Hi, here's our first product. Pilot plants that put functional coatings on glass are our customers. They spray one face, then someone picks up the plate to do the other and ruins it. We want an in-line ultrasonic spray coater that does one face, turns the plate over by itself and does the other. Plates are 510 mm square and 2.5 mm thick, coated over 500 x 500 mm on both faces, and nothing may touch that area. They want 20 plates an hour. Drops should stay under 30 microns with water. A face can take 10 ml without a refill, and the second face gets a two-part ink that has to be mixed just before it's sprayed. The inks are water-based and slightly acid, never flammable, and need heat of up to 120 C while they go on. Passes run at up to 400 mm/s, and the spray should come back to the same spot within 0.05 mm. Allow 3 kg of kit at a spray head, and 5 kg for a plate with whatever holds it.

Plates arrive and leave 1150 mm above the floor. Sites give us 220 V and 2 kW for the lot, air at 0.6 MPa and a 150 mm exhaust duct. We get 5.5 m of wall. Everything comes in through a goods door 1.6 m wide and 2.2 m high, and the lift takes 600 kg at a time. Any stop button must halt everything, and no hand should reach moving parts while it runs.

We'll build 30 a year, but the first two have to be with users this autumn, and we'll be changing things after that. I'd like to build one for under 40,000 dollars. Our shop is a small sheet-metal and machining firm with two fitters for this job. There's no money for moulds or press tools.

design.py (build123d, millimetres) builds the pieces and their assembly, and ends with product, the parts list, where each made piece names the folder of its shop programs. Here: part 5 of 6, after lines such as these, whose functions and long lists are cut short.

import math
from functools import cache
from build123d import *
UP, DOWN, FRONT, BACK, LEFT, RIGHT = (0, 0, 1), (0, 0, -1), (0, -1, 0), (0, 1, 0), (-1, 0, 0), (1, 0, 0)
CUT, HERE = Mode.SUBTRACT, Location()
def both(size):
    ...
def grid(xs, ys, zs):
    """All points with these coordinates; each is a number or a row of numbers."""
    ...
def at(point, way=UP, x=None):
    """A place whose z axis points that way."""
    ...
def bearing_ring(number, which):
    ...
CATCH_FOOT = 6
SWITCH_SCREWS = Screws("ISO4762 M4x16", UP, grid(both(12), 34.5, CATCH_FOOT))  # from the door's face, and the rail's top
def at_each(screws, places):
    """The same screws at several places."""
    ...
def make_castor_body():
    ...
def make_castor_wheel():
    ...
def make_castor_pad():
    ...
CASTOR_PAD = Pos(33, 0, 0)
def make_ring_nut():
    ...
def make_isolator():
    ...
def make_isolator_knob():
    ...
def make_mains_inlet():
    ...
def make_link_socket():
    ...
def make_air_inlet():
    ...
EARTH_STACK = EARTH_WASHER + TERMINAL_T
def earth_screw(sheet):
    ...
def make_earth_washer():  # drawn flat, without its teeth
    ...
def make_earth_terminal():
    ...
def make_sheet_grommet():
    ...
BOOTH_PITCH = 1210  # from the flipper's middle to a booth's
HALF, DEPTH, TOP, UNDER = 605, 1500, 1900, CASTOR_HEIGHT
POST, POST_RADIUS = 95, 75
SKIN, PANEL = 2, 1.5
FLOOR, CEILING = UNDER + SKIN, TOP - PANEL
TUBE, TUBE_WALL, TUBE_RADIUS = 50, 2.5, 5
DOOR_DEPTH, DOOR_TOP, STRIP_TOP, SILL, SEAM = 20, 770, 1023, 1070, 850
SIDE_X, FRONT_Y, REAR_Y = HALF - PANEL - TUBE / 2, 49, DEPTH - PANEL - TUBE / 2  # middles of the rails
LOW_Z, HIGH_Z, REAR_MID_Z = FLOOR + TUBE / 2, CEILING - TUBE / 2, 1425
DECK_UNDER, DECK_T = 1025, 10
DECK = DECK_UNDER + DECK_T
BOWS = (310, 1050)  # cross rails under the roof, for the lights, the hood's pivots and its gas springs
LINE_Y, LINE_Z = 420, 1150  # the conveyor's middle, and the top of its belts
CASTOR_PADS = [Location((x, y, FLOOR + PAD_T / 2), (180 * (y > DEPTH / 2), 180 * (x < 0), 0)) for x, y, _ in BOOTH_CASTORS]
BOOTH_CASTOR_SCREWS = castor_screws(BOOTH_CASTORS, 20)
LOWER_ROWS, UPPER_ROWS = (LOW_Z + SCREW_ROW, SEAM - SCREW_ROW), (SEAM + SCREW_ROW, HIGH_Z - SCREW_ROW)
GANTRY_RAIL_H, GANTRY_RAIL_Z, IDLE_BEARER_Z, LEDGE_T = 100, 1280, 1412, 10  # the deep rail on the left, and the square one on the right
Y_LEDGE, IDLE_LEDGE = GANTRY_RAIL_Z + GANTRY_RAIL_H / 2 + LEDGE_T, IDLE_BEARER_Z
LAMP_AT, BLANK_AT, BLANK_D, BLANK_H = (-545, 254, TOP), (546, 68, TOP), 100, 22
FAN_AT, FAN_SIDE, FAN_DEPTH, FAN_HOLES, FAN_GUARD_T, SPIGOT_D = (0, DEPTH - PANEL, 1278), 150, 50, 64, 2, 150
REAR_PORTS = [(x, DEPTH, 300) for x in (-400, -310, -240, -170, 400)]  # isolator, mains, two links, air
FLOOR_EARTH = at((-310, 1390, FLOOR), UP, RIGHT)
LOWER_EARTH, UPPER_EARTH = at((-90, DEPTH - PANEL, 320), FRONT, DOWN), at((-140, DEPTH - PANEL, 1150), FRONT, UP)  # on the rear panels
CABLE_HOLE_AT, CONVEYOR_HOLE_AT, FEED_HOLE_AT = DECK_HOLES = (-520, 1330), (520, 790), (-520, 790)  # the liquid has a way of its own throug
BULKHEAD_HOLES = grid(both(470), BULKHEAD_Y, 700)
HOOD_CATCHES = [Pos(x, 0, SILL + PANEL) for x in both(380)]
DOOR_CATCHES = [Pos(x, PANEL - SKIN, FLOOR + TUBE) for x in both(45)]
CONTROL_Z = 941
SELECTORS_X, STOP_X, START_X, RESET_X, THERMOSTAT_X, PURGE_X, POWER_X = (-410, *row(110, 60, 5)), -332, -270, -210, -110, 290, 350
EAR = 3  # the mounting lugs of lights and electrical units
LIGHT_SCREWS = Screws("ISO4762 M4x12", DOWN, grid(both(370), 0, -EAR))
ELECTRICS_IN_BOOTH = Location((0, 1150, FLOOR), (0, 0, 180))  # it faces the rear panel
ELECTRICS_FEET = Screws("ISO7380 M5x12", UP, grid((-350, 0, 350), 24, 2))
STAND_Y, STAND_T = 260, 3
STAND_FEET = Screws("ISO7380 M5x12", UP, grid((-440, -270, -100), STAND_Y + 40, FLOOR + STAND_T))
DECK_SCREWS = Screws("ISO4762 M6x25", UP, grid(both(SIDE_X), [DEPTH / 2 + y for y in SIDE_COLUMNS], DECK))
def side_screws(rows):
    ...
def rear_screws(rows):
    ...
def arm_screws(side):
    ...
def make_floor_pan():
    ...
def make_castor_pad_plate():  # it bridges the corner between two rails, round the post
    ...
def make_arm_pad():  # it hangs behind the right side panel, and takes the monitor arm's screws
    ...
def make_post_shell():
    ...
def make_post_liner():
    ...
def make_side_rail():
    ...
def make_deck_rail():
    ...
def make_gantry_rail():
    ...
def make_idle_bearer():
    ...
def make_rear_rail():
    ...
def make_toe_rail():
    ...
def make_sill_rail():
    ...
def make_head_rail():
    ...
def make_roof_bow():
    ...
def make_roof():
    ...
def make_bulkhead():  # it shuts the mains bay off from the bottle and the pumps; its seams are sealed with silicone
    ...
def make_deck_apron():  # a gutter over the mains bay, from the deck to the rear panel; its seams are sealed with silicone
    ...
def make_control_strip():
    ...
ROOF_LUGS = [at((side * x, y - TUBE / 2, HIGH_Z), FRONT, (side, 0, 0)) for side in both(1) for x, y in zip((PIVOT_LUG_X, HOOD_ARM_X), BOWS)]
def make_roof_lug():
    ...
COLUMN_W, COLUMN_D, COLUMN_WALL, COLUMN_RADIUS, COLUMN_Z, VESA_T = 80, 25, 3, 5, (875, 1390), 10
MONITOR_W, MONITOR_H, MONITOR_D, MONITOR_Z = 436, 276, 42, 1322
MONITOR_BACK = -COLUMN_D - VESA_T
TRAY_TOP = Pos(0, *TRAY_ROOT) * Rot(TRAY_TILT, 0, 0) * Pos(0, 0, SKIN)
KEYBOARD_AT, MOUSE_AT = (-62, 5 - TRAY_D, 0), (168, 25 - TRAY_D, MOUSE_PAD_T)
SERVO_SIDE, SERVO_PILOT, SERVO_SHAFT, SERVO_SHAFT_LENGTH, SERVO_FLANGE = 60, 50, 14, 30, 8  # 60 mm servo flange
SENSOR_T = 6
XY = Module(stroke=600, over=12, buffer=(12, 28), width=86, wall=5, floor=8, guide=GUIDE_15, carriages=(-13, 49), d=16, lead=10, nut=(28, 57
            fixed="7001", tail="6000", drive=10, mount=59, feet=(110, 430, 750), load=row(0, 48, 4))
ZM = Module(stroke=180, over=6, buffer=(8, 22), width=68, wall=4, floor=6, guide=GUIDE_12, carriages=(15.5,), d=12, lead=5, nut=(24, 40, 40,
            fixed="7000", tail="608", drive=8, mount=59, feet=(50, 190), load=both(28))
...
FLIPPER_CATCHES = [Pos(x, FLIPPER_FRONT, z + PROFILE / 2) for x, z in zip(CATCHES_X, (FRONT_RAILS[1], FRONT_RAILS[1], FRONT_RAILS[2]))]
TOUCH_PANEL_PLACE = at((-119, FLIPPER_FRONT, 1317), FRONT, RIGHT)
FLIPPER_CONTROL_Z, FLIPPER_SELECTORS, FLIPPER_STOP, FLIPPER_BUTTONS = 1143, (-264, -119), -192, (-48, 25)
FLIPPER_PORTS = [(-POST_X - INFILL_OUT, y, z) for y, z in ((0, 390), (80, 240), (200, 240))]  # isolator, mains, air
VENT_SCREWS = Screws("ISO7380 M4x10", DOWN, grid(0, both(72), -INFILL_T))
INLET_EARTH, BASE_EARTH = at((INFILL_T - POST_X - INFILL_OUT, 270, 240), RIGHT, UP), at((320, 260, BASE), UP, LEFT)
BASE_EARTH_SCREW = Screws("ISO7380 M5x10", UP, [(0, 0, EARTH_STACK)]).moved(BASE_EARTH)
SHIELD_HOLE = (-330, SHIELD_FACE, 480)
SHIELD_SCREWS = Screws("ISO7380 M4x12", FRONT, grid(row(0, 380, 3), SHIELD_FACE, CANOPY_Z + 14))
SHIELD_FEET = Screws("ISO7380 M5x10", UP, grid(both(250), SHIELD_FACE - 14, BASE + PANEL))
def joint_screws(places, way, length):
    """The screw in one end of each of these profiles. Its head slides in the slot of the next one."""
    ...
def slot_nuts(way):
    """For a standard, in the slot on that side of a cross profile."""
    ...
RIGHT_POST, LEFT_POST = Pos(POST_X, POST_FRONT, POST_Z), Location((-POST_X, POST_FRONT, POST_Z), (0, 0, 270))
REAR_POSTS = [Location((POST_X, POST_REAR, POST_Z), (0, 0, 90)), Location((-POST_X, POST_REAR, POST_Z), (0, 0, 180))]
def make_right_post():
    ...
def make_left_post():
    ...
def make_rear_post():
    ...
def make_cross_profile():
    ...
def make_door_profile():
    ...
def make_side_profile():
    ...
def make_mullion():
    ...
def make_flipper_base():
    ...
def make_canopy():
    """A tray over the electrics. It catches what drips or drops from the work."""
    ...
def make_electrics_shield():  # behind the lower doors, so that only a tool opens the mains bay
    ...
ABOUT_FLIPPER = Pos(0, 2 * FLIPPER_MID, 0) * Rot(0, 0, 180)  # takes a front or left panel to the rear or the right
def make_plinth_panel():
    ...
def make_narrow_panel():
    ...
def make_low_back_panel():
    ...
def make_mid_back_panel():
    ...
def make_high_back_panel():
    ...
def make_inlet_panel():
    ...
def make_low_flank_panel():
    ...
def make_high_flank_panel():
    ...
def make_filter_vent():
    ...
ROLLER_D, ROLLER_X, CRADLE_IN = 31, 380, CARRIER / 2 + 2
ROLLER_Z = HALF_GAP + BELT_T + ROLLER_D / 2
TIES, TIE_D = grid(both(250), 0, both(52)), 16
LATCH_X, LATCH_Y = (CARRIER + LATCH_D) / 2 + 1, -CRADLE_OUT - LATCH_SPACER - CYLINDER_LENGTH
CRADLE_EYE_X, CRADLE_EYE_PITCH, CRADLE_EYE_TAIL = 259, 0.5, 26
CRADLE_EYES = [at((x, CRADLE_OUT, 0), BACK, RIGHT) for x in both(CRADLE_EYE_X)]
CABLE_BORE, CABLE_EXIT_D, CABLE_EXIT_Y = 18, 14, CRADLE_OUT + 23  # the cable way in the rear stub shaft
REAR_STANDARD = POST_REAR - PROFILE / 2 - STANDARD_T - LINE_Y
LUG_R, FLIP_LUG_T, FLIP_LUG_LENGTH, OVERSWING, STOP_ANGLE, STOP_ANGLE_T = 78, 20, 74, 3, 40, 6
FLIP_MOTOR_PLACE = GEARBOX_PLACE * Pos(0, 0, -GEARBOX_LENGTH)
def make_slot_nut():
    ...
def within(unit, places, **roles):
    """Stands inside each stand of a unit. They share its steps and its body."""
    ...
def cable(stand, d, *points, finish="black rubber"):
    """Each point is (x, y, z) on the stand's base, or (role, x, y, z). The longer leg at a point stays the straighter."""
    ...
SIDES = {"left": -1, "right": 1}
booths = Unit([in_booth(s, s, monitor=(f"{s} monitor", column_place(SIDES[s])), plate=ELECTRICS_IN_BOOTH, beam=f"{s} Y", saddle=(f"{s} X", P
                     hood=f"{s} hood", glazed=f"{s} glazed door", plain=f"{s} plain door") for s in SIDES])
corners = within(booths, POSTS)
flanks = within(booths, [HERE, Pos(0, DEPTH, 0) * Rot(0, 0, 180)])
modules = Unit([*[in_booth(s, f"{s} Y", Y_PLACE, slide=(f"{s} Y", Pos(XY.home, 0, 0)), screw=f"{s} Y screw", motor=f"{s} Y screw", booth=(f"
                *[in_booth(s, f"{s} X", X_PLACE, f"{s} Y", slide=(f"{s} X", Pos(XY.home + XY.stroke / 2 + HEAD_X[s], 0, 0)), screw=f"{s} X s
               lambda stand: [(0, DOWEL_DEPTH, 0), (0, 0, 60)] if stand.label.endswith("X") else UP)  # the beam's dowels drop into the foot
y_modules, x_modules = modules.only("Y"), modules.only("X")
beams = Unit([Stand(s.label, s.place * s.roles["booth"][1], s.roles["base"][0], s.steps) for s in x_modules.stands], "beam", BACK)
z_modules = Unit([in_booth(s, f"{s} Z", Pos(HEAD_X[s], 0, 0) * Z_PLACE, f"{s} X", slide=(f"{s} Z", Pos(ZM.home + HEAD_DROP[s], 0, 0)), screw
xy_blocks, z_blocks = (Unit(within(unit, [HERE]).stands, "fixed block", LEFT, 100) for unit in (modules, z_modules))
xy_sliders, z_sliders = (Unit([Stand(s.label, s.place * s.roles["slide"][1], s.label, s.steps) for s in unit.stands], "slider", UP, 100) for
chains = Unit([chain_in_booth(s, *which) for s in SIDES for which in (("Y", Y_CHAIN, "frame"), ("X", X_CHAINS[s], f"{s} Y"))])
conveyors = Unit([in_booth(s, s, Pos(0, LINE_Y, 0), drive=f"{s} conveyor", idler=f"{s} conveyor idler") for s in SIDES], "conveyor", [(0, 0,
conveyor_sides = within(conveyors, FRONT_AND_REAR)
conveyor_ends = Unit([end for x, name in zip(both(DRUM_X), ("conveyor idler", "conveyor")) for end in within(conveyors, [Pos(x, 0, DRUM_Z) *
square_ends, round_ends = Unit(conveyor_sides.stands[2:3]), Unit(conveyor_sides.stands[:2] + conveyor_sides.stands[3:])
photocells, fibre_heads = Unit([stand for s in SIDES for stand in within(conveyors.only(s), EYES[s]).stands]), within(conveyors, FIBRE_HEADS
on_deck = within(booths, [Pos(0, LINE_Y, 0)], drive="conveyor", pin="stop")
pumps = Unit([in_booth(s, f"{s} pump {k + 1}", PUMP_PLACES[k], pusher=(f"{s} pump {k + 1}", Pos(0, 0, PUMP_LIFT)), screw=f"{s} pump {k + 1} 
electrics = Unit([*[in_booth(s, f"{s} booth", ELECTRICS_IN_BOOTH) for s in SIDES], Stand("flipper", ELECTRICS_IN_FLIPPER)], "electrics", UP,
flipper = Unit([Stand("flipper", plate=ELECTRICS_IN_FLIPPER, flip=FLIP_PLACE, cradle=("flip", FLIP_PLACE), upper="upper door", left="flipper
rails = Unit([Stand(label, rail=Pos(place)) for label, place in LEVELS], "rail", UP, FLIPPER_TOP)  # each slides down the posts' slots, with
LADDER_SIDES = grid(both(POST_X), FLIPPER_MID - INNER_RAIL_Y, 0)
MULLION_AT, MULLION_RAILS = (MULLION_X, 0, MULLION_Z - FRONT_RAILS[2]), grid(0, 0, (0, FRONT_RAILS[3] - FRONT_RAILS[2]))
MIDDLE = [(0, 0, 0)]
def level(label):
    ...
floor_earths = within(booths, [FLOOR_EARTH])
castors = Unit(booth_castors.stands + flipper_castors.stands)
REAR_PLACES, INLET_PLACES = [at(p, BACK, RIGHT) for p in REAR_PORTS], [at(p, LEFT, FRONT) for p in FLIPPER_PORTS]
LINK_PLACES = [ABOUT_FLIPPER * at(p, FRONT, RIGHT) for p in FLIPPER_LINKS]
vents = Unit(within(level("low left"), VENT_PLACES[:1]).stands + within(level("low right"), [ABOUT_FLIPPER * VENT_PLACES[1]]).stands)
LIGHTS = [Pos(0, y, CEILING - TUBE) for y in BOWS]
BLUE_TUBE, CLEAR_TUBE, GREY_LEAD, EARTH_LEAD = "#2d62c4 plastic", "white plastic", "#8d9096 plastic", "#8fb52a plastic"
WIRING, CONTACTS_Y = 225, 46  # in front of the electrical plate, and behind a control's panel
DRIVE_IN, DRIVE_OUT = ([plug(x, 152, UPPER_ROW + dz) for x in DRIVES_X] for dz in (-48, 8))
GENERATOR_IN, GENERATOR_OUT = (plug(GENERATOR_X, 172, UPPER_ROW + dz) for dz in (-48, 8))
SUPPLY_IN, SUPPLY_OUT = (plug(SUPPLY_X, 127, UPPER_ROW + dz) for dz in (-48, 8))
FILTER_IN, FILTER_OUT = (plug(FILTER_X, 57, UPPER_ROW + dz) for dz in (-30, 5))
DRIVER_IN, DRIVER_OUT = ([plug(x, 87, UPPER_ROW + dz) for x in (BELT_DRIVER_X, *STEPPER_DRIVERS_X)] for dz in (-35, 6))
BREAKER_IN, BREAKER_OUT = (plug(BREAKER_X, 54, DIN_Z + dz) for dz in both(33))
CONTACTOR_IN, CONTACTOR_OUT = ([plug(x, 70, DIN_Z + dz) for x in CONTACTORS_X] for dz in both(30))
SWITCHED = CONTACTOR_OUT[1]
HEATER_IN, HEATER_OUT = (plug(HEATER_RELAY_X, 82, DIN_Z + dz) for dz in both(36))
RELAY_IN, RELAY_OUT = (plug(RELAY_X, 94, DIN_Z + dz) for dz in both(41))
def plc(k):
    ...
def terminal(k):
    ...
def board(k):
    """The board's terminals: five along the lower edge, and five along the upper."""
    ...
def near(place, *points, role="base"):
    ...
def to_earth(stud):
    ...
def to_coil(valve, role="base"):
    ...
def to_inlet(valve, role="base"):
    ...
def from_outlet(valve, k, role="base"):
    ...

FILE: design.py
def servo_lead(place, role="base"):
    """The last two points of a servo's cable. place: its flange; the sockets are on the encoder's cap."""
    body = BRAKED_BODY if role == "flip" else SERVO_BODY
    return [(role, *(place * Pos(-SERVO_SIDE / 2 - out, 0, -body - ENCODER_CAP / 2)).position) for out in (50, 10)]


def lane(k):
    """Cables lie side by side in a grommet."""
    return Vector(15 if k < 10 else 6, 0, 0).rotate(Axis.Z, 36 * k if k < 10 else 120 * k)


def through_deck(centre, k):
    return [tuple(Vector(*centre, z) + lane(k)) for z in (900, DECK_UNDER - 10, DECK + 10)]

def through_wall(centre, k, ahead=70):
    """From the mains bay to the front."""
    (x, y, z), (dx, dz, _) = centre, lane(k)
    return [(x + dx, y + dy, z + dz) for dy in (110, 12, -10, -ahead)]


def through_chain(stand, name, k):
    """Cables lie in two rows of five in a drag chain. It adds the chain's links to the stand's roles."""
    carrier = next(c for c in chains.stands if c.label == f"{stand.label} {name}")
    chain, y, z = carrier.chain, 7.5 * (k % 5 - 2), 6 if k < 5 else -5
    ends = {"fixed": (carrier.roles["base"][0], chain.fixed_end), "moving": (carrier.label, chain.moving_end)}
    stand.roles |= {f"{name} {role}": (body, chain.place * place) for role, (body, place) in {**carrier.roles, **ends}.items()}
    return [(f"{name} fixed", CHAIN_FOOT[1], -y, z), *[(f"{name} {link}", LINK_PITCH / 2, y, z) for link in range(chain.links)], (f"{name} moving", CHAIN_FOOT[1], -y, -z)]


def links(stand, contacts):
    """A short loop from the contact block of each control to the next."""
    return [cable(stand, 4, a, (a[0], a[1], a[2] + 24, a[3] - 6), (b[0], b[1], b[2] + 24, b[3] - 6), b) for a, b in zip(contacts, contacts[1:])]


def jumper(stand, a, b, d=5):
    """Between two plugs on the electrical plate."""
    middle = [("plate", (2 * p[1] + q[1]) / 3, -WIRING, (2 * p[3] + q[3]) / 3) for p, q in ((a[0], b[0]), (b[0], a[0]))]
    return cable(stand, d, *a, *middle, *b[::-1], finish=GREY_LEAD)


def plate_cables(stand, isolator, inlet, link_sockets, axes, drivers):
    """What all three cabinets have. isolator, inlet: the points from the back of each fitting. link_sockets: those points, and the plugs that each socket's cores go to."""
    mains = [(BREAKER_OUT, FILTER_IN), (FILTER_OUT, CONTACTOR_IN[0]), (CONTACTOR_OUT[0], CONTACTOR_IN[1]), *[(SWITCHED, end) for end in DRIVE_IN[:axes]]]
    safety = [*[(RELAY_OUT, end) for end in CONTACTOR_IN + DRIVE_IN[:axes] + DRIVER_IN[:drivers]], *[(end, RELAY_IN) for end in CONTACTOR_OUT]]  # coils, quick stop, safe torque off, and feedback
    low_voltage = [(FILTER_OUT, SUPPLY_IN), *[(end, terminal(k)) for k, end in enumerate((SUPPLY_OUT, plc(0), RELAY_IN, board(0), CONTACTOR_IN[0]))], *[(SWITCHED, end) for end in (board(0), *DRIVER_IN[:drivers])]]
    signals = [(plc(1), board(1)), *[(plc(2), end) for end in DRIVE_IN[:axes] + DRIVER_IN[:drivers]]]
    return [cable(stand, 4, *inlet, *terminal(8)[::-1], finish=EARTH_LEAD), cable(stand, 8, *inlet, *isolator[::-1]), cable(stand, 8, *isolator, *BREAKER_IN[::-1]),
            *[cable(stand, 5, *socket, *end[::-1]) for socket, ends in link_sockets for end in (*ends, plc(7))],
            *[jumper(stand, *ends, 7) for ends in mains], *[jumper(stand, *ends) for ends in safety + low_voltage + signals]]


def booth_cables(stand):
    s, side = stand.label, SIDES[stand.label]
    pumps_x = PUMPS_X[:1 + (side > 0)]
    head_loop = [("saddle", 20, 900, 1730), ("saddle", 50, 830, 1680), ("saddle", 105, 750, 1630), ("saddle", 170, 690, 1550), ("head", 130, 700, 1465), ("head", 50, 752, 1472)]

    def riser(k, start):
        return [*start, (-380, 1375, 640 + 8 * k), *through_deck(CABLE_HOLE_AT, k), tuple(Vector(*CABLE_HOLE_AT, 1160) + lane(k))]

    def feed_riser(k, start):
        return [*start, (-440, 600, 790), *through_deck(FEED_HOLE_AT, k), (-520, 830, 1160), (-525, 1180, 1200)]

    past_ledge = (-508, 1325, 1335)

    def to_beam(rise, k):
        return [*rise, past_ledge, (-540, 1300, 1390), (Y_CHAIN_X, 1200, 1414), *through_chain(stand, "Y", k), ("beam", -540, 1390, 1545), ("beam", -500, 1350, 1555), ("beam", -470, 1110, 1565)]

    def to_saddle(rise, k):
        return [*to_beam(rise, k), ("beam", -400, CHAIN_Y + 10, 1565), *through_chain(stand, "X", k), ("saddle", -108, 990, 1693), ("saddle", -75, 945, 1725)]

    def forward(side, k, start):
        return [*start, (side * 450, 1370, 600), *through_wall(BULKHEAD_HOLES[side > 0], k)]

    def to_conveyor(k, start):
        return [*forward(1, k, start), (505, 860, 780), *through_deck(CONVEYOR_HOLE_AT, k)]
    under_rail = [(490, 770, 1066), (430, 750, 1056), (345, 700, 1048)]

    def to_front(k, start):
        return [*to_conveyor(k, start), *under_rail[:2], (335 - 8 * min(k, 4), 680, 1048), (335 - 8 * min(k, 4), 190, 1048)]

    def over_floor(k, start):
        return [*forward(-1, k, start), (8 * k - 490, 800, 400), (4 * k - 510, 400, FLOOR + 40)]

    def to_strip(k, start, x, y, z=CONTROL_Z):
        return [*forward(1, k, start), (440, 800, 780), (x + 60, 260, 900), (x, y + 45, z), (x, y, z)]

    def along_strip(k, start, xs):
        return [cable(stand, 5, *to_strip(k, start, xs[0], CONTACTS_Y)), *links(stand, [("base", x, CONTACTS_Y, CONTROL_Z) for x in xs])]

    def on_line(place, *points):
        return near(Pos(0, LINE_Y, 0) * place, *points)

    def on_tray(x, y, z):
        return ("monitor", *(TRAY_TOP * Pos(x, y, z)).position)

    def in_nozzle(side, electrode):
        """From the socket, by a loop of slack, to a solder tab."""
        tab = (electrode * Pos(9, 0, ELECTRODE_T)).position
        points = [(NOZZLE_D / 2 - 5, side * 0.6, SOCKET_AT[2]), (10.5, side, SOCKET_AT[2] + 0.5), (7, side * 3, CAP_ROOF - 2), (7.5, side * 5.5, REAR_TOP), (tab.X + 0.2, tab.Y, tab.Z + 4), tuple(tab)]
        return cable(stand, 0.6, *[("head", x, NOZZLE_Y + y, TIP_Z + z) for x, y, z in points])

    def sensors(module, place, role):
        """Along a module's three sensors."""
        *passed, last = module.sensor_places
        return [(role, *(place * p).position) for p in (*[p * Pos(0, -SENSOR_T / 2, 7.5) for p in passed], last * Pos(-45, -SENSOR_T / 2 - 1, 3), last * Pos(-13, -SENSOR_T / 2, 0))]

    def port(k):
        x, y, z = REAR_PORTS[k]
        return [(x, y - 46, z), (x, y - 90, z)]
    pump_y, valve_z, gas_y, gas_z = STAND_Y + SYRINGE_Y, PUMP_Z + VALVE_Z + 19, STAND_Y - 25, GAS_SET_AT[2]
    feeds = [to_saddle(feed_riser(2 * k, [(x - 20, pump_y, valve_z), (x - 48, pump_y - 8, valve_z + 20), (x - 50, pump_y, 740)]), 6 + k) for k, x in enumerate(pumps_x)]
    mixer_y = MIXER_BACK - MIXER_T / 2
    from_mixer = [*near(Pos(MIXER_X + MIXER_W / 2, mixer_y, BEAM_Z), (0, 0, 0), (30, -20, 5), (35, -70, 30), role="saddle"), *head_loop[-2:]]
    from_gas_set = [(GAS_SET_AT[0] + 21, gas_y, gas_z), (GAS_SET_AT[0] + 50, gas_y - 5, gas_z + 25), (GAS_SET_AT[0] + 45, gas_y - 5, 740)]
    stop_x, stop_y = STOP_PLACE.position.X + CYLINDER_HALF, LINE_Y
    eye_y, eye_z, hot_z = sum(EYE_Y) / 2, EYE_Z + EYE_H / 2, DECK + HOT_POST - 13
    entry_eye, rear_eye, exit_eye = (on_line(place, (0, EYE_Y[0] - 24, eye_z), (0, EYE_Y[0], eye_z)) for place in EYES[s])
    stop_terminals = terminal(5)
    link_sockets = [(port(2 + (side < 0)), (stop_terminals, RELAY_IN)), (port(2 + (side > 0)), (RELAY_OUT,))]  # toward the flipper, and for the next machine of the line
    monitor_y, monitor_low = MONITOR_BACK - MONITOR_D / 2, MONITOR_Z - MONITOR_H / 2
    return [
        *plate_cables(stand, port(0), port(1), link_sockets, 3, 1 + len(pumps_x)), jumper(stand, SWITCHED, GENERATOR_IN), jumper(stand, plc(8), GENERATOR_IN, 4),
        cable(stand, 4, *terminal(9), *to_earth(FLOOR_EARTH), finish=EARTH_LEAD), cable(stand, 4, *terminal(10), *to_earth(LOWER_EARTH), finish=EARTH_LEAD),
        cable(stand, 4, (-FAN_SIDE / 2, 1470, 1230), *to_earth(UPPER_EARTH), finish=EARTH_LEAD),
        # the sleeve to the head
        cable(stand, 14, *head_loop),
        # axes
        cable(stand, 9, *riser(0, DRIVE_OUT[0]), (-500, 1270, 1250), *servo_lead(Y_PLACE * XY.on_axis(XY.motor_face))),
        cable(stand, 9, *to_beam(riser(2, DRIVE_OUT[1]), 1), ("beam", -340, 1040, 1600), *servo_lead(X_PLACE * XY.on_axis(XY.back, LEFT, FOLD), "beam")),
        cable(stand, 9, *to_saddle(riser(4, DRIVE_OUT[2]), 3), *servo_lead(Z_PLACE * ZM.on_axis(ZM.motor_face), "saddle")),
        cable(stand, 5, *riser(1, DRIVE_IN[0]), past_ledge, (-535, 1290, 1365), (-542, 1090, Y_LEDGE + XY.axis), *sensors(XY, Y_PLACE, "base")),
        cable(stand, 5, *to_beam(riser(3, DRIVE_IN[1]), 0), ("beam", -400, 1030, 1480), ("beam", -400, 960, 1440), ("beam", -380, 898, 1450), *sensors(XY, X_PLACE, "beam")),
        cable(stand, 5, *to_saddle(riser(5, DRIVE_IN[2]), 4), ("saddle", -65, 880, 1700), ("saddle", -42, 818, 1610), *sensors(ZM, Z_PLACE, "saddle")),
        # head
        cable(stand, 4, *to_saddle(riser(6, GENERATOR_OUT), 2), *head_loop[:-1], ("head", 78, NOZZLE_Y, 1430), *[("head", SOCKET_AT[0] + out, NOZZLE_Y, TIP_Z + SOCKET_AT[2]) for out in (36, 16)]),
        *[in_nozzle(*pair) for pair in zip(both(1), ELECTRODES)],
        cable(stand, 4, *to_saddle(riser(7, board(2)), 5), *head_loop, ("head", 30, 765, 1500), ("head", 7.5, HEAD_FRONT - 8, GAS_VALVE_Z + 28)),
        cable(stand, 3.2, *(from_mixer if len(feeds) > 1 else feeds[0] + head_loop), ("head", 8, NOZZLE_Y - 2, 1464), ("head", 0, NOZZLE_Y, TIP_Z + CAP_TOP + 14), finish=CLEAR_TUBE),
        *[cable(stand, 3.2, *feed, ("saddle", 40, 905, 1700), *[("saddle", MIXER_X + x, mixer_y, BEAM_Z + MIXER_H / 2 + up) for up in (50, 0)], finish=CLEAR_TUBE) for feed, x in zip(feeds, MIXER_PORTS) if len(feeds) > 1],
        cable(stand, 6, *to_saddle(feed_riser(5, from_gas_set), 8), *head_loop, ("head", 17, HEAD_FRONT - 8, GAS_VALVE_Z), finish=BLUE_TUBE),
        cable(stand, 6, ("head", -17, HEAD_FRONT - 8, GAS_VALVE_Z), *near(Pos(THROTTLE_AT), (10, 1, 45), (0, 0, THROTTLE_LENGTH / 2), role="head"), finish=BLUE_TUBE),
        cable(stand, 6, *near(Pos(THROTTLE_AT), (0, 0, -THROTTLE_LENGTH / 2), (7, -9, -41), role="head"), ("head", -31, NOZZLE_Y, TIP_Z + GAS_PORT_Z + 16), finish=BLUE_TUBE),
        # fan, lights and lamp
        cable(stand, 5, *riser(10, BREAKER_OUT), (-440, 1400, 1200), (-140, 1470, 1230), (-FAN_SIDE / 2, 1470, 1230)),
        cable(stand, 4, *riser(11, board(3)), (-490, 1360, 1700), (-380, 1300, 1815), (-330, BOWS[1] + 16, CEILING - TUBE - 10)),
        cable(stand, 4, (-300, BOWS[1] - 16, CEILING - TUBE - 10), (-300, BOWS[1] - 100, 1830), (-300, BOWS[0] + 100, 1830), (-300, BOWS[0] + 16, CEILING - TUBE - 10)),
        cable(stand, 4, *riser(12, board(4)), (-520, 1340, 1700), (-530, 1250, 1810), (-535, 340, 1810), (*LAMP_AT[:2], 1855), (*LAMP_AT[:2], TOP), (*LAMP_AT[:2], TOP + 100), (*LAMP_AT[:2], TOP + 196)),
        # conveyor
        cable(stand, 6, *to_conveyor(0, DRIVER_OUT[0]), (545, 770, 1085), (575, 738, 1105), (612, 738, 1110), (630, 765, 1110), (DRUM_X - 26, 785, DRUM_Z)),
        cable(stand, 4, *to_conveyor(8, board(6)), (500, 775, 1110), (rear_eye[0][1] + 70, 775, 1180), *rear_eye),
        cable(stand, 4, *to_front(3, board(6)), (250, 124, 1090), (entry_eye[0][1] + 70, 70, 1165), *entry_eye),
        cable(stand, 4, *to_front(9, board(6)), (300, 124, 1090), (exit_eye[0][1] - 60, 70, 1165), *exit_eye),
        *[cable(stand, 2.2, *on_line(eye, (way * EYE_W / 2, eye_y, eye_z), (way * (EYE_W / 2 + 20), eye_y, eye_z - 4)), *on_line(head, (-way * 22, 6, FIBRE_TAIL + 18), (-way * 4, 0, FIBRE_TAIL + 12), (0, 0, FIBRE_TAIL)))
          for eye, head, way in zip(EYES[s], FIBRE_HEADS, (-1, -1, 1))],
        *[cable(stand, 4, *from_outlet(STOP_VALVE, k), (-495, 250, 380), (-490, 420, 620), (400, 700, 800), *through_deck(CONVEYOR_HOLE_AT, 6 + k), *under_rail,
                (345, stop_y + 40, DECK + z), (stop_x + 20, stop_y, DECK + z), (stop_x, stop_y, DECK + z), finish=BLUE_TUBE) for k, z in enumerate(CYLINDER_PORTS)],
        cable(stand, 4, *to_conveyor(4, board(5)), *under_rail, (310, stop_y + 70, DECK + 26), (stop_x - CYLINDER_HALF, stop_y + CYLINDER_HALF, DECK + 28)),
        # heating plate: its supply, its thermocouple, and the controller's output
        jumper(stand, SWITCHED, HEATER_IN, 7), cable(stand, 7, *to_conveyor(5, HEATER_OUT), *under_rail, (310, 630, 1056), (262, 600, 1105), (200, LINE_Y + 175, hot_z)),
        cable(stand, 3, (THERMOSTAT_X, 72, CONTROL_Z + 25), (THERMOSTAT_X, 117, CONTROL_Z + 25), (THERMOSTAT_X + 60, 260, 915), (440, 680, 830), *through_deck(CONVEYOR_HOLE_AT, 10), *under_rail,
              (310, 615, 1056), (262, 582, 1105), (200, LINE_Y + 155, hot_z)), cable(stand, 4, *to_strip(12, HEATER_IN, THERMOSTAT_X, 72, CONTROL_Z - 25)),
        # stop circuit, controls and panel PC
        cable(stand, 4, *to_front(2, stop_terminals), (335, 140, 1056), (350, 110, 1084), (380, 70, 1095), (380, 29, 1095)), cable(stand, 4, (360, 20, 1095), (320, 45, 1085), (-320, 45, 1085), (-360, 20, 1095)),
        cable(stand, 4, *over_floor(5, stop_terminals), (-490, 220, 145), (-300, 150, 160), (-70, 80, 178), (-45, 29, 176)), cable(stand, 4, (35, 29, 176), (20, 58, 178), (-20, 58, 178), (-35, 29, 176)),
        cable(stand, 5, *to_strip(6, stop_terminals, STOP_X, 44)), cable(stand, 5, *to_strip(7, plc(3), THERMOSTAT_X, 72)),
        *along_strip(10, plc(4), (POWER_X, PURGE_X, *SELECTORS_X[:0:-1])), *along_strip(11, plc(5), (RESET_X, START_X, SELECTORS_X[0])),
        *[cable(stand, 3, on_tray(x, y, 8), on_tray(x, -22, 14), ("monitor", k * 28, -COLUMN_D - 9, 930), ("monitor", k * 30, -COLUMN_D - 5, 1100), ("monitor", k * 30, monitor_y, monitor_low))
          for k, (x, y) in zip(both(1), ((KEYBOARD_AT[0], KEYBOARD_AT[1] + 135), (MOUSE_AT[0], MOUSE_AT[1] + 110)))],
        cable(stand, 6, *to_front(1, plc(6)), (335, 150, 1056), (335 + side * 15, 120, 1072), (side * 440, 116, 1095), (side * 540, 126, 1162), (side * (HALF + 15), 126, 1165), (side * 700, 70, 1150),
              ("monitor", -side * 70, monitor_y - 8, 1085), ("monitor", side * 30, monitor_y - 4, 1095), ("monitor", side * 75, monitor_y, monitor_low)),
        # pumps and gas
        *[cable(stand, 5, *over_floor(k, DRIVER_OUT[1 + k]), (-490, 230, 170), (x - 80, STAND_Y + LEAD_SCREW_Y, 270), (x - 21, STAND_Y + LEAD_SCREW_Y, PUMP_Z + 8)) for k, x in enumerate(pumps_x)],
        *[cable(stand, 4, *over_floor(2 + k, board(7 + k)), (-490, 200, 200), (-400, 130, 290), (x - 60, 140, 380), (x - 45, 220, valve_z - 25), (x - 16, 228, valve_z - 8)) for k, x in enumerate(pumps_x)],
        cable(stand, 4, *over_floor(4, board(9)), (-490, 225, 190), *to_coil(STOP_VALVE)),
        cable(stand, 6, *near(Pos(GAS_SET_AT), AIR_OUTLET, (40, -32, -34), (38, -46, -200)), *to_inlet(STOP_VALVE), finish=BLUE_TUBE),
        *[cable(stand, 3.2, (*bottle[:2], FLOOR + 20), (*bottle[:2], FLOOR + 215), (*bottle[:2], FLOOR + 300), (x + 70, pump_y - 40, valve_z - 40), (x + 40, pump_y - 4, valve_z), (x + 20, pump_y, valve_z), finish=CLEAR_TUBE)
          for x, bottle in zip(pumps_x, BOTTLES_AT)],
        cable(stand, 8, *forward(-1, 8, [*port(4), (380, 1385, 480), (200, 1385, 590)]), (-490, 500, 700), (-505, 270, 660), (-470, gas_y, gas_z + 8), (GAS_SET_AT[0] - 21, gas_y, gas_z), finish=BLUE_TUBE),
    ]


def flipper_cables(stand):
    """The cradle's leads enter along the flip axis, through the rear stub shaft, so the turn doesn't lengthen them. They are torsion cables, first tied 500 below, and twist 90 degrees each way."""
    def port(k):
        x, y, z = FLIPPER_PORTS[k]
        return [(x + 46, y, z), (x + 90, y, z)]

    def link_socket(place):
        return [*near(place, (0, 0, -46), (0, 0, -100)), (-420, 560, 260), (-428, 400, 250), (-390, 190, 250)]

    def link_lead(s, socket):
        side = SIDES[s]
        x, y, z = Vector(REAR_PORTS[2 + (side < 0)]) + Vector(side * BOOTH_PITCH, 0, 0)
        return cable(stand, 9, (x, y + 14, z), (x, y + 70, z - 10), (x - side * 80, y + 90, z - 60), (side * 560, y + 70, 180), (side * 200, 1150, 170), *near(socket, (0, 0, 80), (0, 0, 14)))

    def to_front(k, start):
        return [*start, *through_wall(SHIELD_HOLE, k, 35)]

    def to_door(start, k):
        """Up beside the hinges, and over a loop of slack for the door's swing."""
        slack = [("upper", x + 10 * k, FLIPPER_FRONT + 34 + 8 * k, z) for x, z in ((-405, 1260), (-375, 1290), (-345, 1260))]
        return [*to_front(k, start), (-380 + 10 * k, -100, 640), (-400 + 10 * k, -110, 850), (-400 + 10 * k, -110, 1000), *slack]

    def on_controls(xs):
        return [("upper", x, FLIPPER_FRONT + CONTACTS_Y, FLIPPER_CONTROL_Z) for x in xs]

    def to_rear(start):
        """Round the plate's end, and up behind the canopy."""
        return [*start, (380, 180, 490), (430, 330, 480), (425, 520, 470), (330, 700, 480), (230, 770, 600), (160, 778, 850), (135, 780, 1000)]

    def into_cradle(start, side):
        """Out of the stub shaft again: upward for the left latch, downward for the right one."""
        return [*to_rear(start), ("flip", 115, 392, -60), ("flip", 70, 392, -6), ("flip", 18, 391, 0), ("flip", 0, 372, 0),
                *near(Rot(0, 90 + 90 * side, 0), (0, CABLE_EXIT_Y + 22, 0), (0, CABLE_EXIT_Y + 2, 7), (0, CABLE_EXIT_Y, 20), (-30, CABLE_EXIT_Y - 2, 46), role="cradle")]

    def across(start, side):
        """Along a tie to the front plate."""
        x = TIES[0][0]
        return [*into_cradle(start, side), *near(Rot(0, 90 + 90 * side, 0), (x + 50, 298, 60), (x, 277, 75), (x, 200, 65), (x, -200, 65), (x, -277, 75), role="cradle")]
    left, right, upper = (place.position + Vector(0, 29, 24) for place in FLIPPER_CATCHES)
    return [
        *plate_cables(stand, port(0), port(1), [(link_socket(place), (RELAY_IN, RELAY_OUT)) for place in LINK_PLACES], 1, 1), *[link_lead(s, socket) for s, socket in zip(SIDES, LINK_PLACES[::-1])],
        cable(stand, 9, *DRIVE_OUT[0], (-420, 200, 480), (-444, 210, 530), (-444, 220, 580), (-330, 250, 655), *servo_lead(FLIP_MOTOR_PLACE, "flip")),
        cable(stand, 5, *to_rear(DRIVE_IN[0]), *near(HERE, (100, 364, -25), (LUG_R + 5, REAR_STANDARD - 3, -8), role="flip")),
        cable(stand, 3, *near(HERE, *[(x, REAR_STANDARD - 3, z) for x, z in ((LUG_R, 13), (LUG_R - 15, 45), (15 - LUG_R, 45), (-LUG_R, 13))], role="flip")),
        cable(stand, 6, *across(DRIVER_OUT[0], 1), ("cradle", 295, -325, -62), ("cradle", 322, -355, -35), ("cradle", ROLLER_X - 26, -355, -ROLLER_Z)),
        cable(stand, 4, *terminal(9), *to_earth(BASE_EARTH), finish=EARTH_LEAD), cable(stand, 4, *terminal(10), (0, 180, 220), (-370, 230, 310), *to_earth(INLET_EARTH), finish=EARTH_LEAD),
        # latches: air, coils, tubes
        cable(stand, 8, *port(2), *near(FLIPPER_GAS_SET, (-90, -90, -50), (-50, -30, -5), (-21, -25, 0), role="plate"), finish=BLUE_TUBE),
        *[cable(stand, 6, *near(FLIPPER_GAS_SET, AIR_OUTLET, (42, -40, -20), (25, -85, -40), role="plate"), *to_inlet(valve, "plate"), finish=BLUE_TUBE) for valve in LATCH_VALVES],
        *[cable(stand, 4, *board(k), ("plate", 0, -WIRING, 400), ("plate", -170, -150, 380), *to_coil(valve, "plate")) for k, valve in zip((2, 9), LATCH_VALVES)],
        *[cable(stand, 4, *across([*from_outlet(valve, k, "plate")[:2], ("plate", -310, -90, 400), ("plate", -200, -WIRING, 400)], side),
                *near(Pos(side * LATCH_X, LATCH_Y + z, 0), (10, 0, -side * 45), (42, 0, -side * 18), (CYLINDER_HALF, 0, 0), role="cradle"), finish=BLUE_TUBE)
          for side, valve in zip(both(1), LATCH_VALVES) for k, z in enumerate(CYLINDER_PORTS)],
        *[cable(stand, 4, *across(board(5), side), *near(Pos(side * LATCH_X, LATCH_Y + 28, 0), (0, 0, -side * 50), (0, 0, -side * CYLINDER_HALF), role="cradle")) for side in both(1)],
        *[cable(stand, 3, *into_cradle(board(6), side), ("cradle", side * 170, 312, -side * 35), *near(eye, (-side * 20, 0, CRADLE_EYE_TAIL + 18), (0, 0, CRADLE_EYE_TAIL), role="cradle")) for side, eye in zip(both(1), CRADLE_EYES)],
        # doors
        cable(stand, 6, *to_door(plc(6), 0), ("upper", -315, FLIPPER_FRONT + 34, 1230), ("upper", TOUCH_PANEL_PLACE.position.X - 148, FLIPPER_FRONT + 30, 1250)),
        cable(stand, 5, *to_door(plc(4), 1), ("upper", -320, FLIPPER_FRONT + 62, 1125), *on_controls(FLIPPER_SELECTORS[:1])), *links(stand, on_controls((*FLIPPER_SELECTORS, *FLIPPER_BUTTONS))),
        cable(stand, 5, *to_door(RELAY_IN, 2), ("upper", -250, FLIPPER_FRONT + 66, 1100), *on_controls([FLIPPER_STOP])),
        *[cable(stand, 4, *to_front(5 + k, RELAY_IN), (-260, -95, 480), (end.X - 50, -90, end.Z + 10), (end.X, end.Y + 30, end.Z), tuple(end)) for k, end in enumerate((left, right, upper))],
    ]


if __name__ == "__main__":
    assembly = Compound(children=[
        *booths.put(make_floor_pan()),  # Floor pan
        *booths.put(make_castor_pad_plate(), CASTOR_PADS),  # Castor pad plate
        *corners.put(make_post_liner()),  # Post liner
        *booths.put(make_bulkhead(), way=FRONT),  # Bulkhead
        *booths.put(make_bottle_cup(), BOTTLES_AT[0]),  # Bottle cup
        *booths.only("right").put(make_bottle_cup(), BOTTLES_AT[1]),  # Bottle cup
        *booths.put(make_toe_rail(), (0, FRONT_Y, LOW_Z)),  # Toe rail
        *booths.put(make_sill_rail(), (0, FRONT_Y, SILL - TUBE / 2)),  # Sill rail
        *booths.put(make_head_rail(), (0, FRONT_Y, HIGH_Z)),  # Head rail
        *booths.put(make_rear_rail(), [*grid(0, REAR_Y, (LOW_Z, SEAM, REAR_MID_Z, HIGH_Z)), (0, DEPTH - POST + 6 + TUBE / 2, DECK_UNDER - TUBE / 2)], BACK, 100),  # Rear rail
        *booths.put(make_deck_apron(), way=BACK, travel=100),  # Deck apron
        *flanks.put(make_side_rail(), grid(SIDE_X, DEPTH / 2, (LOW_Z, SEAM, HIGH_Z)), RIGHT),  # Side rail
        *flanks.put(make_deck_rail(), (SIDE_X, DEPTH / 2, DECK_UNDER - TUBE / 2), RIGHT),  # Deck rail
        *booths.put(make_gantry_rail(), (-SIDE_X, DEPTH / 2, GANTRY_RAIL_Z)),  # Gantry rail
        *booths.put(make_idle_bearer(), (SIDE_X, DEPTH / 2, IDLE_BEARER_Z)),  # Idle bearer
        *booths.put(make_roof_bow(), grid(0, BOWS, HIGH_Z)),  # Roof bow
        *booths.put(make_arm_pad(), way=RIGHT),  # Arm pad
        *booths.put(make_y_ledge()),  # Y ledge
        *booths.put(make_y_chain_trough()),  # Y chain trough
        *booths.put(make_idle_ledge()),  # Idle ledge
        *booths.put(make_ledge_gusset(), grid(TUBE / 2 - SIDE_X, GUSSETS, Y_LEDGE - LEDGE_T), RIGHT, 120),  # Ledge gusset
        *booths.put(make_roof_lug(), ROOF_LUGS, FRONT, 30),  # Roof lug
        *flanks.rivet_nuts(side_screws(LOWER_ROWS + UPPER_ROWS), PANEL),  # Rivet nut M6
        *booths.rivet_nuts(rear_screws(LOWER_ROWS + UPPER_ROWS), PANEL),  # Rivet nut M6
        *booths.rivet_nuts(arm_screws(-1), PANEL),  # Rivet nut M6
        *booths.rivet_nuts(DECK_SCREWS, DECK_T),  # Rivet nut M6
        *booths.rivet_nuts(at_each(LIGHT_SCREWS, LIGHTS), EAR),  # Rivet nut M4
        *booths.rivet_nuts(at_each(SWITCH_SCREWS, DOOR_CATCHES), CATCH_FOOT),  # Rivet nut M4
        *booths.rivet_nuts(at_each(SWITCH_SCREWS, HOOD_CATCHES), CATCH_FOOT + PANEL),  # Rivet nut M4
        *booths.put(make_control_strip(), way=FRONT),  # Control strip
        *corners.put(make_post_shell(), way=(1, -1, 0)),  # Post shell
        *booths.put(make_roof()),  # Roof
        *booths.put(make_sheet_grommet(), [at(p, FRONT) for p in BULKHEAD_HOLES], FRONT, 20),  # Sheet grommet

        *flipper.put(make_flipper_base()),  # Flipper base

        *flipper.put(make_right_post(), RIGHT_POST),  # Right post
        *flipper.put(make_left_post(), LEFT_POST),  # Left post
        *flipper.put(make_rear_post(), REAR_POSTS),  # Rear post
        *flipper.screw(BASE_SCREWS),  # Countersunk screw M8x30
        *castors.put(make_castor_body(), way=DOWN),  # Castor body
        *castors.put(make_castor_wheel(), along=True),  # Castor wheel
        *castors.put(make_castor_pad(), CASTOR_PAD, along=True),  # Castor pad
        *booths.screw(BOOTH_CASTOR_SCREWS),  # Cap screw M8x20
        *flipper.screw(FLIPPER_CASTOR_SCREWS),  # Cap screw M8x20
        *floor_earths.screw(earth_screw(SKIN)),  # Button screw M5x12
        *floor_earths.put(make_earth_washer()),  # Earth washer
        *floor_earths.put(make_earth_terminal()),  # Earth terminal
        *floor_earths.nuts(earth_screw(SKIN), SKIN + EARTH_STACK),  # Lock nut M5
        *flipper.put(make_earth_washer(), BASE_EARTH),  # Earth washer
        *flipper.put(make_earth_terminal(), BASE_EARTH),  # Earth terminal
        *flipper.screw(BASE_EARTH_SCREW),  # Button screw M5x10
        *electrics.put(make_electrical_plate()),  # Electrical plate
        *electrics.rivet_nuts(DIN_SCREWS, DIN_T),  # Rivet nut M4
        *electrics.rivet_nuts(DUCT_SCREWS, DUCT_T),  # Rivet nut M4
        *electrics.rivet_nuts(device_screws(EVERY_PLATE_X), EAR),  # Rivet nut M4
        *electrics.only("booth").rivet_nuts(device_screws(BOOTH_PLATE_X), EAR),  # Rivet nut M4
        *electrics.only("right").rivet_nuts(device_screws(STEPPER_DRIVERS_X[1]), EAR),  # Rivet nut M4
        *electrics.only("flipper").rivet_nuts(GAS_SET_SCREWS.moved(FLIPPER_GAS_SET), EAR),  # Rivet nut M4
        *electrics.only("flipper").rivet_nuts(CANOPY_SCREWS, PANEL),  # Rivet nut M5
        *electrics.put(make_din_rail(), (0, 0, DIN_Z), FRONT),  # DIN rail
        *electrics.screw(DIN_SCREWS),  # Button screw M4x10
        *electrics.only("booth").put(make_heater_relay(), (HEATER_RELAY_X, 0, DIN_Z), RIGHT, 310),  # Heater relay
        *electrics.put(make_terminal_strip(), (TERMINALS_X, 0, DIN_Z), RIGHT, 280),  # Terminal strip
        *electrics.put(make_plc(), (PLC_X, 0, DIN_Z), LEFT, 420),  # PLC
        *electrics.put(make_safety_relay(), (RELAY_X, 0, DIN_Z), LEFT, 200),  # Safety relay
        *electrics.put(make_contactor(), (CONTACTORS_X[1], 0, DIN_Z), LEFT, 160),  # Contactor
        *electrics.put(make_contactor(), (CONTACTORS_X[0], 0, DIN_Z), LEFT, 120),  # Contactor
        *electrics.put(make_circuit_breaker(), (BREAKER_X, 0, DIN_Z), LEFT, 90),  # Circuit breaker
        *electrics.put(make_wiring_duct(), (0, 0, DUCT_Z), FRONT),  # Wiring duct
        *electrics.screw(DUCT_SCREWS),  # Button screw M4x12
        *electrics.put(make_servo_drive(), on_plate(DRIVES_X[0]), FRONT),  # Servo drive
        *electrics.put(make_power_supply(), on_plate(SUPPLY_X), FRONT),  # Power supply
        *electrics.put(make_mains_filter(), on_plate(FILTER_X), FRONT),  # Mains filter
        *electrics.put(make_belt_driver(), on_plate(BELT_DRIVER_X), FRONT),  # Belt driver
        *electrics.screw(device_screws(EVERY_PLATE_X)),  # Cap screw M4x12
        *electrics.only("booth").put(make_servo_drive(), on_plate(DRIVES_X[1:]), FRONT),  # Servo drive
        *electrics.only("booth").put(make_ultrasonic_generator(), on_plate(GENERATOR_X), FRONT),  # Ultrasonic generator
        *electrics.only("booth").put(make_stepper_driver(), on_plate(STEPPER_DRIVERS_X[0]), FRONT),  # Stepper driver
        *electrics.only("booth").screw(device_screws(BOOTH_PLATE_X)),  # Cap screw M4x12
        *electrics.only("right").put(make_stepper_driver(), on_plate(STEPPER_DRIVERS_X[1]), FRONT),  # Stepper driver
        *electrics.only("right").screw(device_screws(STEPPER_DRIVERS_X[1])),  # Cap screw M4x12
        *electrics.only("flipper").put(make_gas_set(), FLIPPER_GAS_SET, FRONT),  # Gas set
        *electrics.only("flipper").screw(GAS_SET_SCREWS.moved(FLIPPER_GAS_SET)),  # Cap screw M4x12
        *electrics.only("flipper").put(make_air_valve(), LATCH_VALVES, FRONT),  # Air valve
        *electrics.only("flipper").screw(at_each(AIR_VALVE_SCREWS, LATCH_VALVES)),  # Cap screw M3x25
        *electrics.only("flipper").nuts(at_each(AIR_VALVE_SCREWS, LATCH_VALVES), AIR_VALVE_T + SKIN),  # Nut M3
        *electrics.put(make_standoff(), [at(p, FRONT) for p in BOARD_POSTS], FRONT, 10),  # Standoff
        *electrics.nuts(BOARD_SCREWS, BOARD_T + STANDOFF + SKIN),  # Nut M3
        *electrics.put(make_interface_board(), BOARD_PLACE, FRONT),  # Interface board
        *electrics.screw(BOARD_SCREWS),  # Cap screw M3x6
        *booths.screw(ELECTRICS_FEET.moved(ELECTRICS_IN_BOOTH), travel=70),  # Button screw M5x12
        *booths.nuts(ELECTRICS_FEET.moved(ELECTRICS_IN_BOOTH), 2 * SKIN),  # Lock nut M5
        *flipper.screw(ELECTRICS_FEET.moved(ELECTRICS_IN_FLIPPER), travel=70),  # Button screw M5x12

        *rails.only("cross").put(make_cross_profile(), on="rail"),  # Cross profile
        *rails.only("side").put(make_side_profile(), on="rail"),  # Side profile
        *rails.only("sill").put(make_door_profile(), on="rail"),  # Door profile
        *rails.only("bearer").put(make_slot_nut(), slot_nuts(FRONT), RIGHT, 520, "rail"),  # Slot nut
        *rails.only("ladder").put(make_slot_nut(), slot_nuts(BACK), RIGHT, 520, "rail"),  # Slot nut
        *rails.only("cross", "sill").screw(joint_screws(MIDDLE, LEFT, 2 * CLEAR_X), "rail"),  # Button screw M8x20
        *rails.only("cross", "sill").screw(joint_screws(MIDDLE, RIGHT, 2 * CLEAR_X), "rail"),  # Button screw M8x20
        *rails.only("side").screw(joint_screws(MIDDLE, FRONT, 2 * CLEAR_Y), "rail"),  # Button screw M8x20
        *rails.only("side").screw(joint_screws(MIDDLE, BACK, 2 * CLEAR_Y), "rail"),  # Button screw M8x20
        *rails.only("ladder").put(make_side_profile(), LADDER_SIDES, BACK, 80, "rail"),  # Side profile
        *rails.only("ladder").screw(joint_screws(LADDER_SIDES, FRONT, 2 * CLEAR_Y), "rail"),  # Button screw M8x20
        *rails.only("ladder").screw(joint_screws(LADDER_SIDES, BACK, 2 * CLEAR_Y), "rail"),  # Button screw M8x20
        *level("mullion").put(make_mullion(), MULLION_AT, on="rail"),  # Mullion
        *level("mullion").screw(joint_screws([MULLION_AT], DOWN, MULLION_LENGTH), "rail"),  # Button screw M8x20
        *level("mullion").screw(joint_screws([MULLION_AT], UP, MULLION_LENGTH), "rail"),  # Button screw M8x20
        *level("mullion").put(make_door_profile(), MULLION_RAILS, LEFT, 260, "rail"),  # Door profile
        *level("mullion").put(make_narrow_panel(), way=RIGHT, travel=260),  # Narrow panel
        *level("mullion").screw(joint_screws(MULLION_RAILS, LEFT, 2 * CLEAR_X), "rail"),  # Button screw M8x20
        *level("mullion").screw(joint_screws(MULLION_RAILS, RIGHT, 2 * CLEAR_X), "rail"),  # Button screw M8x20
        *level("low front").put(make_plinth_panel()),  # Plinth panel
        *level("low rear").put(make_low_back_panel(), ABOUT_FLIPPER),  # Low back panel
        *level("low left").put(make_inlet_panel()),  # Inlet panel
        *level("low right").put(make_low_flank_panel(), ABOUT_FLIPPER),  # Low flank panel
        *level("second rear").put(make_mid_back_panel(), ABOUT_FLIPPER),  # Mid back panel
        *level("third rear").put(make_high_back_panel(), ABOUT_FLIPPER),  # High back panel
        *level("third ladder").put(make_high_flank_panel(), [HERE, ABOUT_FLIPPER]),  # High flank panel
        *level("low left").put(make_isolator(), INLET_PLACES[0], LEFT),  # Isolator
        *level("low left").put(make_isolator_knob(), INLET_PLACES[0], along=True),  # Isolator knob
        *level("low left").put(make_mains_inlet(), INLET_PLACES[1], LEFT),  # Mains inlet
        *level("low left").put(make_air_inlet(), INLET_PLACES[2], LEFT),  # Air inlet
        *level("low left").put(make_ring_nut(), [place * Pos(0, 0, -INFILL_T) for place in INLET_PLACES], RIGHT, 50),  # Ring nut
        *level("low rear").put(make_link_socket(), LINK_PLACES, BACK),  # Link socket
        *level("low rear").put(make_ring_nut(), [place * Pos(0, 0, -INFILL_T) for place in LINK_PLACES], FRONT, 50),  # Ring nut
        *vents.put(make_filter_vent()),  # Filter vent
        *vents.screw(VENT_SCREWS),  # Button screw M4x10
        *level("cover").put(make_canopy()),  # Canopy
        *level("cover").rivet_nuts(SHIELD_SCREWS, PANEL),  # Rivet nut M4
        *level("cover").put(make_electrics_shield(), way=FRONT),  # Electrics shield
        *level("cover").screw(SHIELD_SCREWS),  # Button screw M4x12
        *level("cover").put(make_sheet_grommet(), at(SHIELD_HOLE, FRONT), FRONT, 20),  # Sheet grommet
        *flipper.screw(CANOPY_SCREWS.moved(ELECTRICS_IN_FLIPPER)),  # Button screw M5x12
        *flipper.screw(SHIELD_FEET, travel=320),  # Button screw M5x10

        *booths.put(make_pump_stand()),  # Pump stand
        *booths.rivet_nuts(PUMP_FEET.moved(PUMP_PLACES[0]), PUMP_T),  # Rivet nut M5
        *booths.only("right").rivet_nuts(PUMP_FEET.moved(PUMP_PLACES[1]), PUMP_T),  # Rivet nut M5
        *booths.rivet_nuts(GAS_SET_SCREWS.moved(Pos(GAS_SET_AT)), EAR),  # Rivet nut M4
        *booths.screw(STAND_FEET, travel=70),  # Button screw M5x12
        *booths.nuts(STAND_FEET, STAND_T + SKIN),  # Lock nut M5
        *pumps.put(make_pump_plate()),  # Pump plate
        *pumps.put(make_pump_rail(), PUMP_RAIL_PLACE, FRONT),  # Pump rail
        *pumps.screw(PUMP_RAIL_SCREWS),  # Cap screw M3x8
        *pumps.put(make_pump_carriage(), PUMP_CARRIAGE_PLACE, UP, 100, "pusher"),  # Pump carriage
        *pumps.put(make_pump_pusher(), way=FRONT, on="pusher"),  # Pump pusher
        *pumps.screw(PUSHER_SCREWS, "pusher"),  # Cap screw M3x8
        *pumps.put(make_lead_nut(), on="pusher"),  # Lead nut
        *pumps.screw(LEAD_NUT_SCREWS, "pusher"),  # Cap screw M3x10
        *pumps.put(make_pump_shelf(), way=FRONT),  # Pump shelf
        *pumps.screw(PUMP_SHELF_SCREWS),  # Countersunk screw M4x16
        *pumps.put(make_stepper_case(), way=DOWN, travel=170),  # Stepper case
        *pumps.put(make_stepper_lead_screw(), on="screw", along=True),  # Stepper lead screw
        *pumps.screw(STEPPER_SCREWS),  # Cap screw M3x12
        *pumps.put(make_syringe_barrel()),  # Syringe barrel
        *pumps.put(make_syringe_plunger(), on="pusher", along=True),  # Syringe plunger
        *pumps.screw(PLUNGER_SCREW, "pusher"),  # Cap screw M4x20
        *pumps.put(make_pump_valve()),  # Pump valve
        *pumps.screw(PUMP_VALVE_SCREWS),  # Countersunk screw M4x16
        *booths.screw(PUMP_FEET.moved(PUMP_PLACES[0])),  # Cap screw M5x20
        *booths.only("right").screw(PUMP_FEET.moved(PUMP_PLACES[1])),  # Cap screw M5x20
        *booths.put(make_gas_set(), GAS_SET_AT, FRONT),  # Gas set
        *booths.screw(GAS_SET_SCREWS.moved(Pos(GAS_SET_AT))),  # Cap screw M4x12
        *booths.put(make_air_valve(), STOP_VALVE, FRONT),  # Air valve
        *booths.screw(AIR_VALVE_SCREWS.moved(STOP_VALVE)),  # Cap screw M3x25
        *booths.nuts(AIR_VALVE_SCREWS.moved(STOP_VALVE), AIR_VALVE_T + STAND_T),  # Nut M3
        *booths.put(make_supply_bottle(), BOTTLES_AT[0], travel=CUP_H + 10),  # Supply bottle
        *booths.only("right").put(make_supply_bottle(), BOTTLES_AT[1], travel=CUP_H + 10),  # Supply bottle

        *booths.put(make_deck(), way=RIGHT, travel=1220),  # Deck
        *booths.screw(DECK_SCREWS),  # Cap screw M6x25
        *booths.put(make_deck_grommet(), [(*p, DECK) for p in DECK_HOLES]),  # Deck grommet
        *conveyors.put(make_conveyor_drive_shaft(), (DRUM_X, 0, DRUM_Z), on="drive"),  # Conveyor drive shaft
        *conveyors.put(make_conveyor_idler_shaft(), (-DRUM_X, 0, DRUM_Z), on="idler"),  # Conveyor idler shaft
        *conveyor_ends.put(make_conveyor_pulley(), PULLEY_PLACE, FRONT, 100, "shaft"),  # Conveyor pulley
        *conveyor_ends.screw(PULLEY_SCREW, "shaft"),  # Set screw M5x6
        *conveyor_ends.put(bearing_ring("6001", "outer"), at((0, -RAIL_OUT, 0), FRONT), FRONT),  # Bearing 6001 outer ring
        *conveyor_ends.put(bearing_ring("6001", "inner"), at((0, -RAIL_OUT, 0), FRONT), on="shaft", along=True),  # Bearing 6001 inner ring
        *round_ends.put(make_end_plate(), END_PLATES, FRONT),  # End plate
        *square_ends.put(make_square_end_plate(), END_PLATES, FRONT),  # Square end plate
        *conveyor_sides.put(make_conveyor_rail(), travel=100),  # Conveyor rail
        *conveyor_sides.screw(at_each(END_PLATE_SCREWS, END_PLATES)),  # Cap screw M5x16
        *conveyor_sides.put(make_conveyor_belt(), (0, 0, DRUM_Z), "wound"),  # Conveyor belt
        *conveyor_sides.put(make_conveyor_leg(), LEGS, FRONT),  # Conveyor leg
        *conveyor_sides.screw(at_each(LEG_SCREWS, LEGS)),  # Cap screw M5x16
        *photocells.put(make_photocell_bracket(), way=FRONT),  # Photocell bracket
        *photocells.screw(EYE_BRACKET_SCREWS),  # Button screw M5x8
        *photocells.put(make_photocell()),  # Photocell
        *photocells.screw(EYE_SCREWS),  # Cap screw M3x35
        *photocells.nuts(EYE_SCREWS, EYE_H + SKIN, 10, (0, -60, 0)),  # Nut M3
        *fibre_heads.put(make_fibre_head(), travel=20),  # Fibre head
        *within(on_deck, FRONT_AND_REAR).screw(at_each(LEG_FEET, LEGS)),  # Cap screw M6x20
        *on_deck.put(make_drip_tray(), (0, 0, DECK), UP, 150),  # Drip tray
        *on_deck.put(make_plate_standoff(), HOT_POSTS, UP, 150),  # Plate standoff
        *on_deck.put(make_heating_plate()),  # Heating plate
        *on_deck.screw(HOT_SCREWS),  # Countersunk screw M5x20
        *on_deck.put(make_cylinder_body(), STOP_PLACE, UP, 200),  # Cylinder body
        *on_deck.put(make_cylinder_rod(), STOP_PLACE, on="pin", along=True),  # Cylinder rod
        *on_deck.put(make_stop_pin(), STOP_PLACE * Pos(0, 0, CYLINDER_LENGTH + ROD_OUT), on="pin"),  # Stop pin
        *on_deck.put(make_stop_guide(), STOP_PLACE, UP, 200),  # Stop guide
        *on_deck.screw(STOP_SCREWS.moved(STOP_PLACE), travel=200),  # Cap screw M4x70

        *booths.put(make_xy_rail(), IDLE_RAIL_PLACE),  # XY rail
        *booths.screw(IDLE_RAIL_SCREWS),  # Cap screw M4x16
        *booths.put(make_xy_carriage(), IDLE_CARRIAGE_PLACE, BACK, 100, "beam"),  # XY carriage
        *booths.put(make_idle_foot(), on="beam"),  # Idle foot
        *booths.screw(IDLE_FOOT_SCREWS, "beam", 120),  # Cap screw M4x12
        *modules.put(make_xy_channel()),  # XY channel
        *modules.put(make_xy_rail(), XY.rail_place),  # XY rail
        *modules.screw(XY.rail_screws),  # Cap screw M4x16
        *modules.put(make_xy_carriage(), XY.carriage_places, RIGHT, 840, "slide"),  # XY carriage
        *xy_sliders.put(make_xy_slider()),  # XY slider
        *xy_sliders.put(make_sensor_magnet(), XY.magnet_place, FRONT, 10),  # Sensor magnet
        *modules.screw(XY.carriage_screws, "slide"),  # Cap screw M4x12
        *modules.put(make_xy_ball_screw(), XY.on_axis(0), LEFT, 900, "screw"),  # XY ball screw
        *modules.put(make_xy_ball_nut(), on="slide", along=True),  # XY ball nut
        *modules.screw(XY.nut_screws, "slide"),  # Cap screw M5x20
        *xy_blocks.put(make_xy_fixed_block()),  # XY fixed block
        *xy_blocks.put(make_buffer(), XY.buffers[0], RIGHT, 10),  # Buffer
        *modules.screw(XY.fixed_screws),  # Countersunk screw M5x16
        *modules.put(bearing_ring(XY.fixed, "outer"), XY.on_axis(0, LEFT), LEFT),  # Bearing 7001 outer ring
        *modules.put(bearing_ring(XY.fixed, "inner"), XY.on_axis(0, LEFT), on="screw", along=True),  # Bearing 7001 inner ring
        *modules.put(bearing_ring(XY.fixed, "outer"), XY.on_axis(-XY.bearing_width, LEFT), LEFT),  # Bearing 7001 outer ring
        *modules.put(bearing_ring(XY.fixed, "inner"), XY.on_axis(-XY.bearing_width, LEFT), on="screw", along=True),  # Bearing 7001 inner ring
        *modules.put(make_xy_lock_nut(), XY.on_axis(XY.pair, LEFT), LEFT, on="screw"),  # XY lock nut
        *modules.put(make_xy_shim(), XY.on_axis(XY.pair, LEFT), LEFT),  # XY shim
        *modules.put(bearing_ring(XY.tail, "outer"), XY.on_axis(XY.length), RIGHT),  # Bearing 6000 outer ring
        *modules.put(bearing_ring(XY.tail, "inner"), XY.on_axis(XY.length), on="screw", along=True),  # Bearing 6000 inner ring
        *modules.put(make_xy_tail_block(), way=RIGHT),  # XY tail block
        *modules.screw(XY.tail_screws),  # Countersunk screw M5x16
        *modules.put(make_buffer(), XY.buffers[1], LEFT, 8),  # Buffer
        *modules.put(make_xy_cover()),  # XY cover
        *modules.screw(XY.cover_screws),  # Button screw M3x6
        *modules.put(make_limit_sensor(), XY.sensor_places, FRONT),  # Limit sensor
        *modules.screw(XY.sensor_screws),  # Cap screw M3x10
        *y_modules.put(make_y_motor_mount(), way=LEFT),  # Y motor mount
        *y_modules.put(make_y_coupling(), XY.on_axis(XY.coupling_at, LEFT), LEFT, on="screw"),  # Y coupling
        *y_modules.put(make_servo_case(), XY.on_axis(XY.motor_face), LEFT),  # Servo case
        *y_modules.put(make_servo_encoder(), XY.on_axis(XY.motor_face), along=True),  # Servo encoder
        *y_modules.put(make_servo_rotor(), XY.on_axis(XY.motor_face), on="motor", along=True),  # Servo rotor
        *y_modules.screw(XY.motor_screws),  # Cap screw M5x75
        *y_modules.put(make_y_foot(), on="booth"),  # Y foot
        *y_modules.screw(Y_FOOT_SCREWS, "booth"),  # Cap screw M5x30
        *y_modules.put(make_y_chain_arm(), way=LEFT, on="booth"),  # Y chain arm
        *y_modules.screw(Y_CHAIN_ARM_SCREWS, "booth"),  # Button screw M4x12
        *x_modules.put(make_belt_plate(), way=LEFT),  # Belt plate
        *x_modules.screw(BELT_PLATE_SCREWS),  # Countersunk screw M5x16
        *x_modules.put(make_servo_case(), XY.on_axis(XY.back, LEFT, FOLD), RIGHT),  # Servo case
        *x_modules.put(make_servo_encoder(), XY.on_axis(XY.back, LEFT, FOLD), along=True),  # Servo encoder
        *x_modules.put(make_servo_rotor(), XY.on_axis(XY.back, LEFT, FOLD), on="motor", along=True),  # Servo rotor
        *x_modules.washers(X_MOTOR_SCREWS),  # Washer M4
        *x_modules.screw(X_MOTOR_SCREWS),  # Cap screw M4x16
        *x_modules.put(make_screw_pulley(), XY.on_axis(BELT_FACE - 1, LEFT), LEFT, on="screw"),  # Screw pulley
        *x_modules.put(make_motor_pulley(), XY.on_axis(BELT_FACE - 1, LEFT, FOLD), LEFT, on="motor"),  # Motor pulley
        *x_modules.put(make_x_belt(), way="wound"),  # X belt
        *x_modules.put(make_belt_cover(), way=LEFT),  # Belt cover
        *x_modules.screw(BELT_COVER_SCREWS),  # Cap screw M4x30
        *beams.put(make_beam()),  # Beam
        *beams.put(make_beam_dowel(), [(x, y, z - DOWEL_LENGTH / 2) for x, y, z in DOWELS], DOWN),  # Beam dowel
        *x_modules.screw(X_FEET, "booth"),  # Cap screw M5x35
        *x_modules.put(make_chain_trough(), on="booth"),  # Chain trough
        *x_modules.screw(TROUGH_SCREWS, "booth"),  # Button screw M4x10
        *booths.screw(Y_FEET, travel=110),  # Cap screw M5x16
        *booths.screw(BEAM_SCREWS, "beam", 200),  # Cap screw M8x100

        *z_modules.put(make_z_channel()),  # Z channel
        *z_modules.put(make_z_rail(), ZM.rail_place),  # Z rail
        *z_modules.screw(ZM.rail_screws),  # Cap screw M3x8
        *z_modules.put(make_z_carriage(), ZM.carriage_places, RIGHT, 300, "slide"),  # Z carriage
        *z_sliders.put(make_z_slider()),  # Z slider
        *z_sliders.put(make_sensor_magnet(), ZM.magnet_place, FRONT, 10),  # Sensor magnet
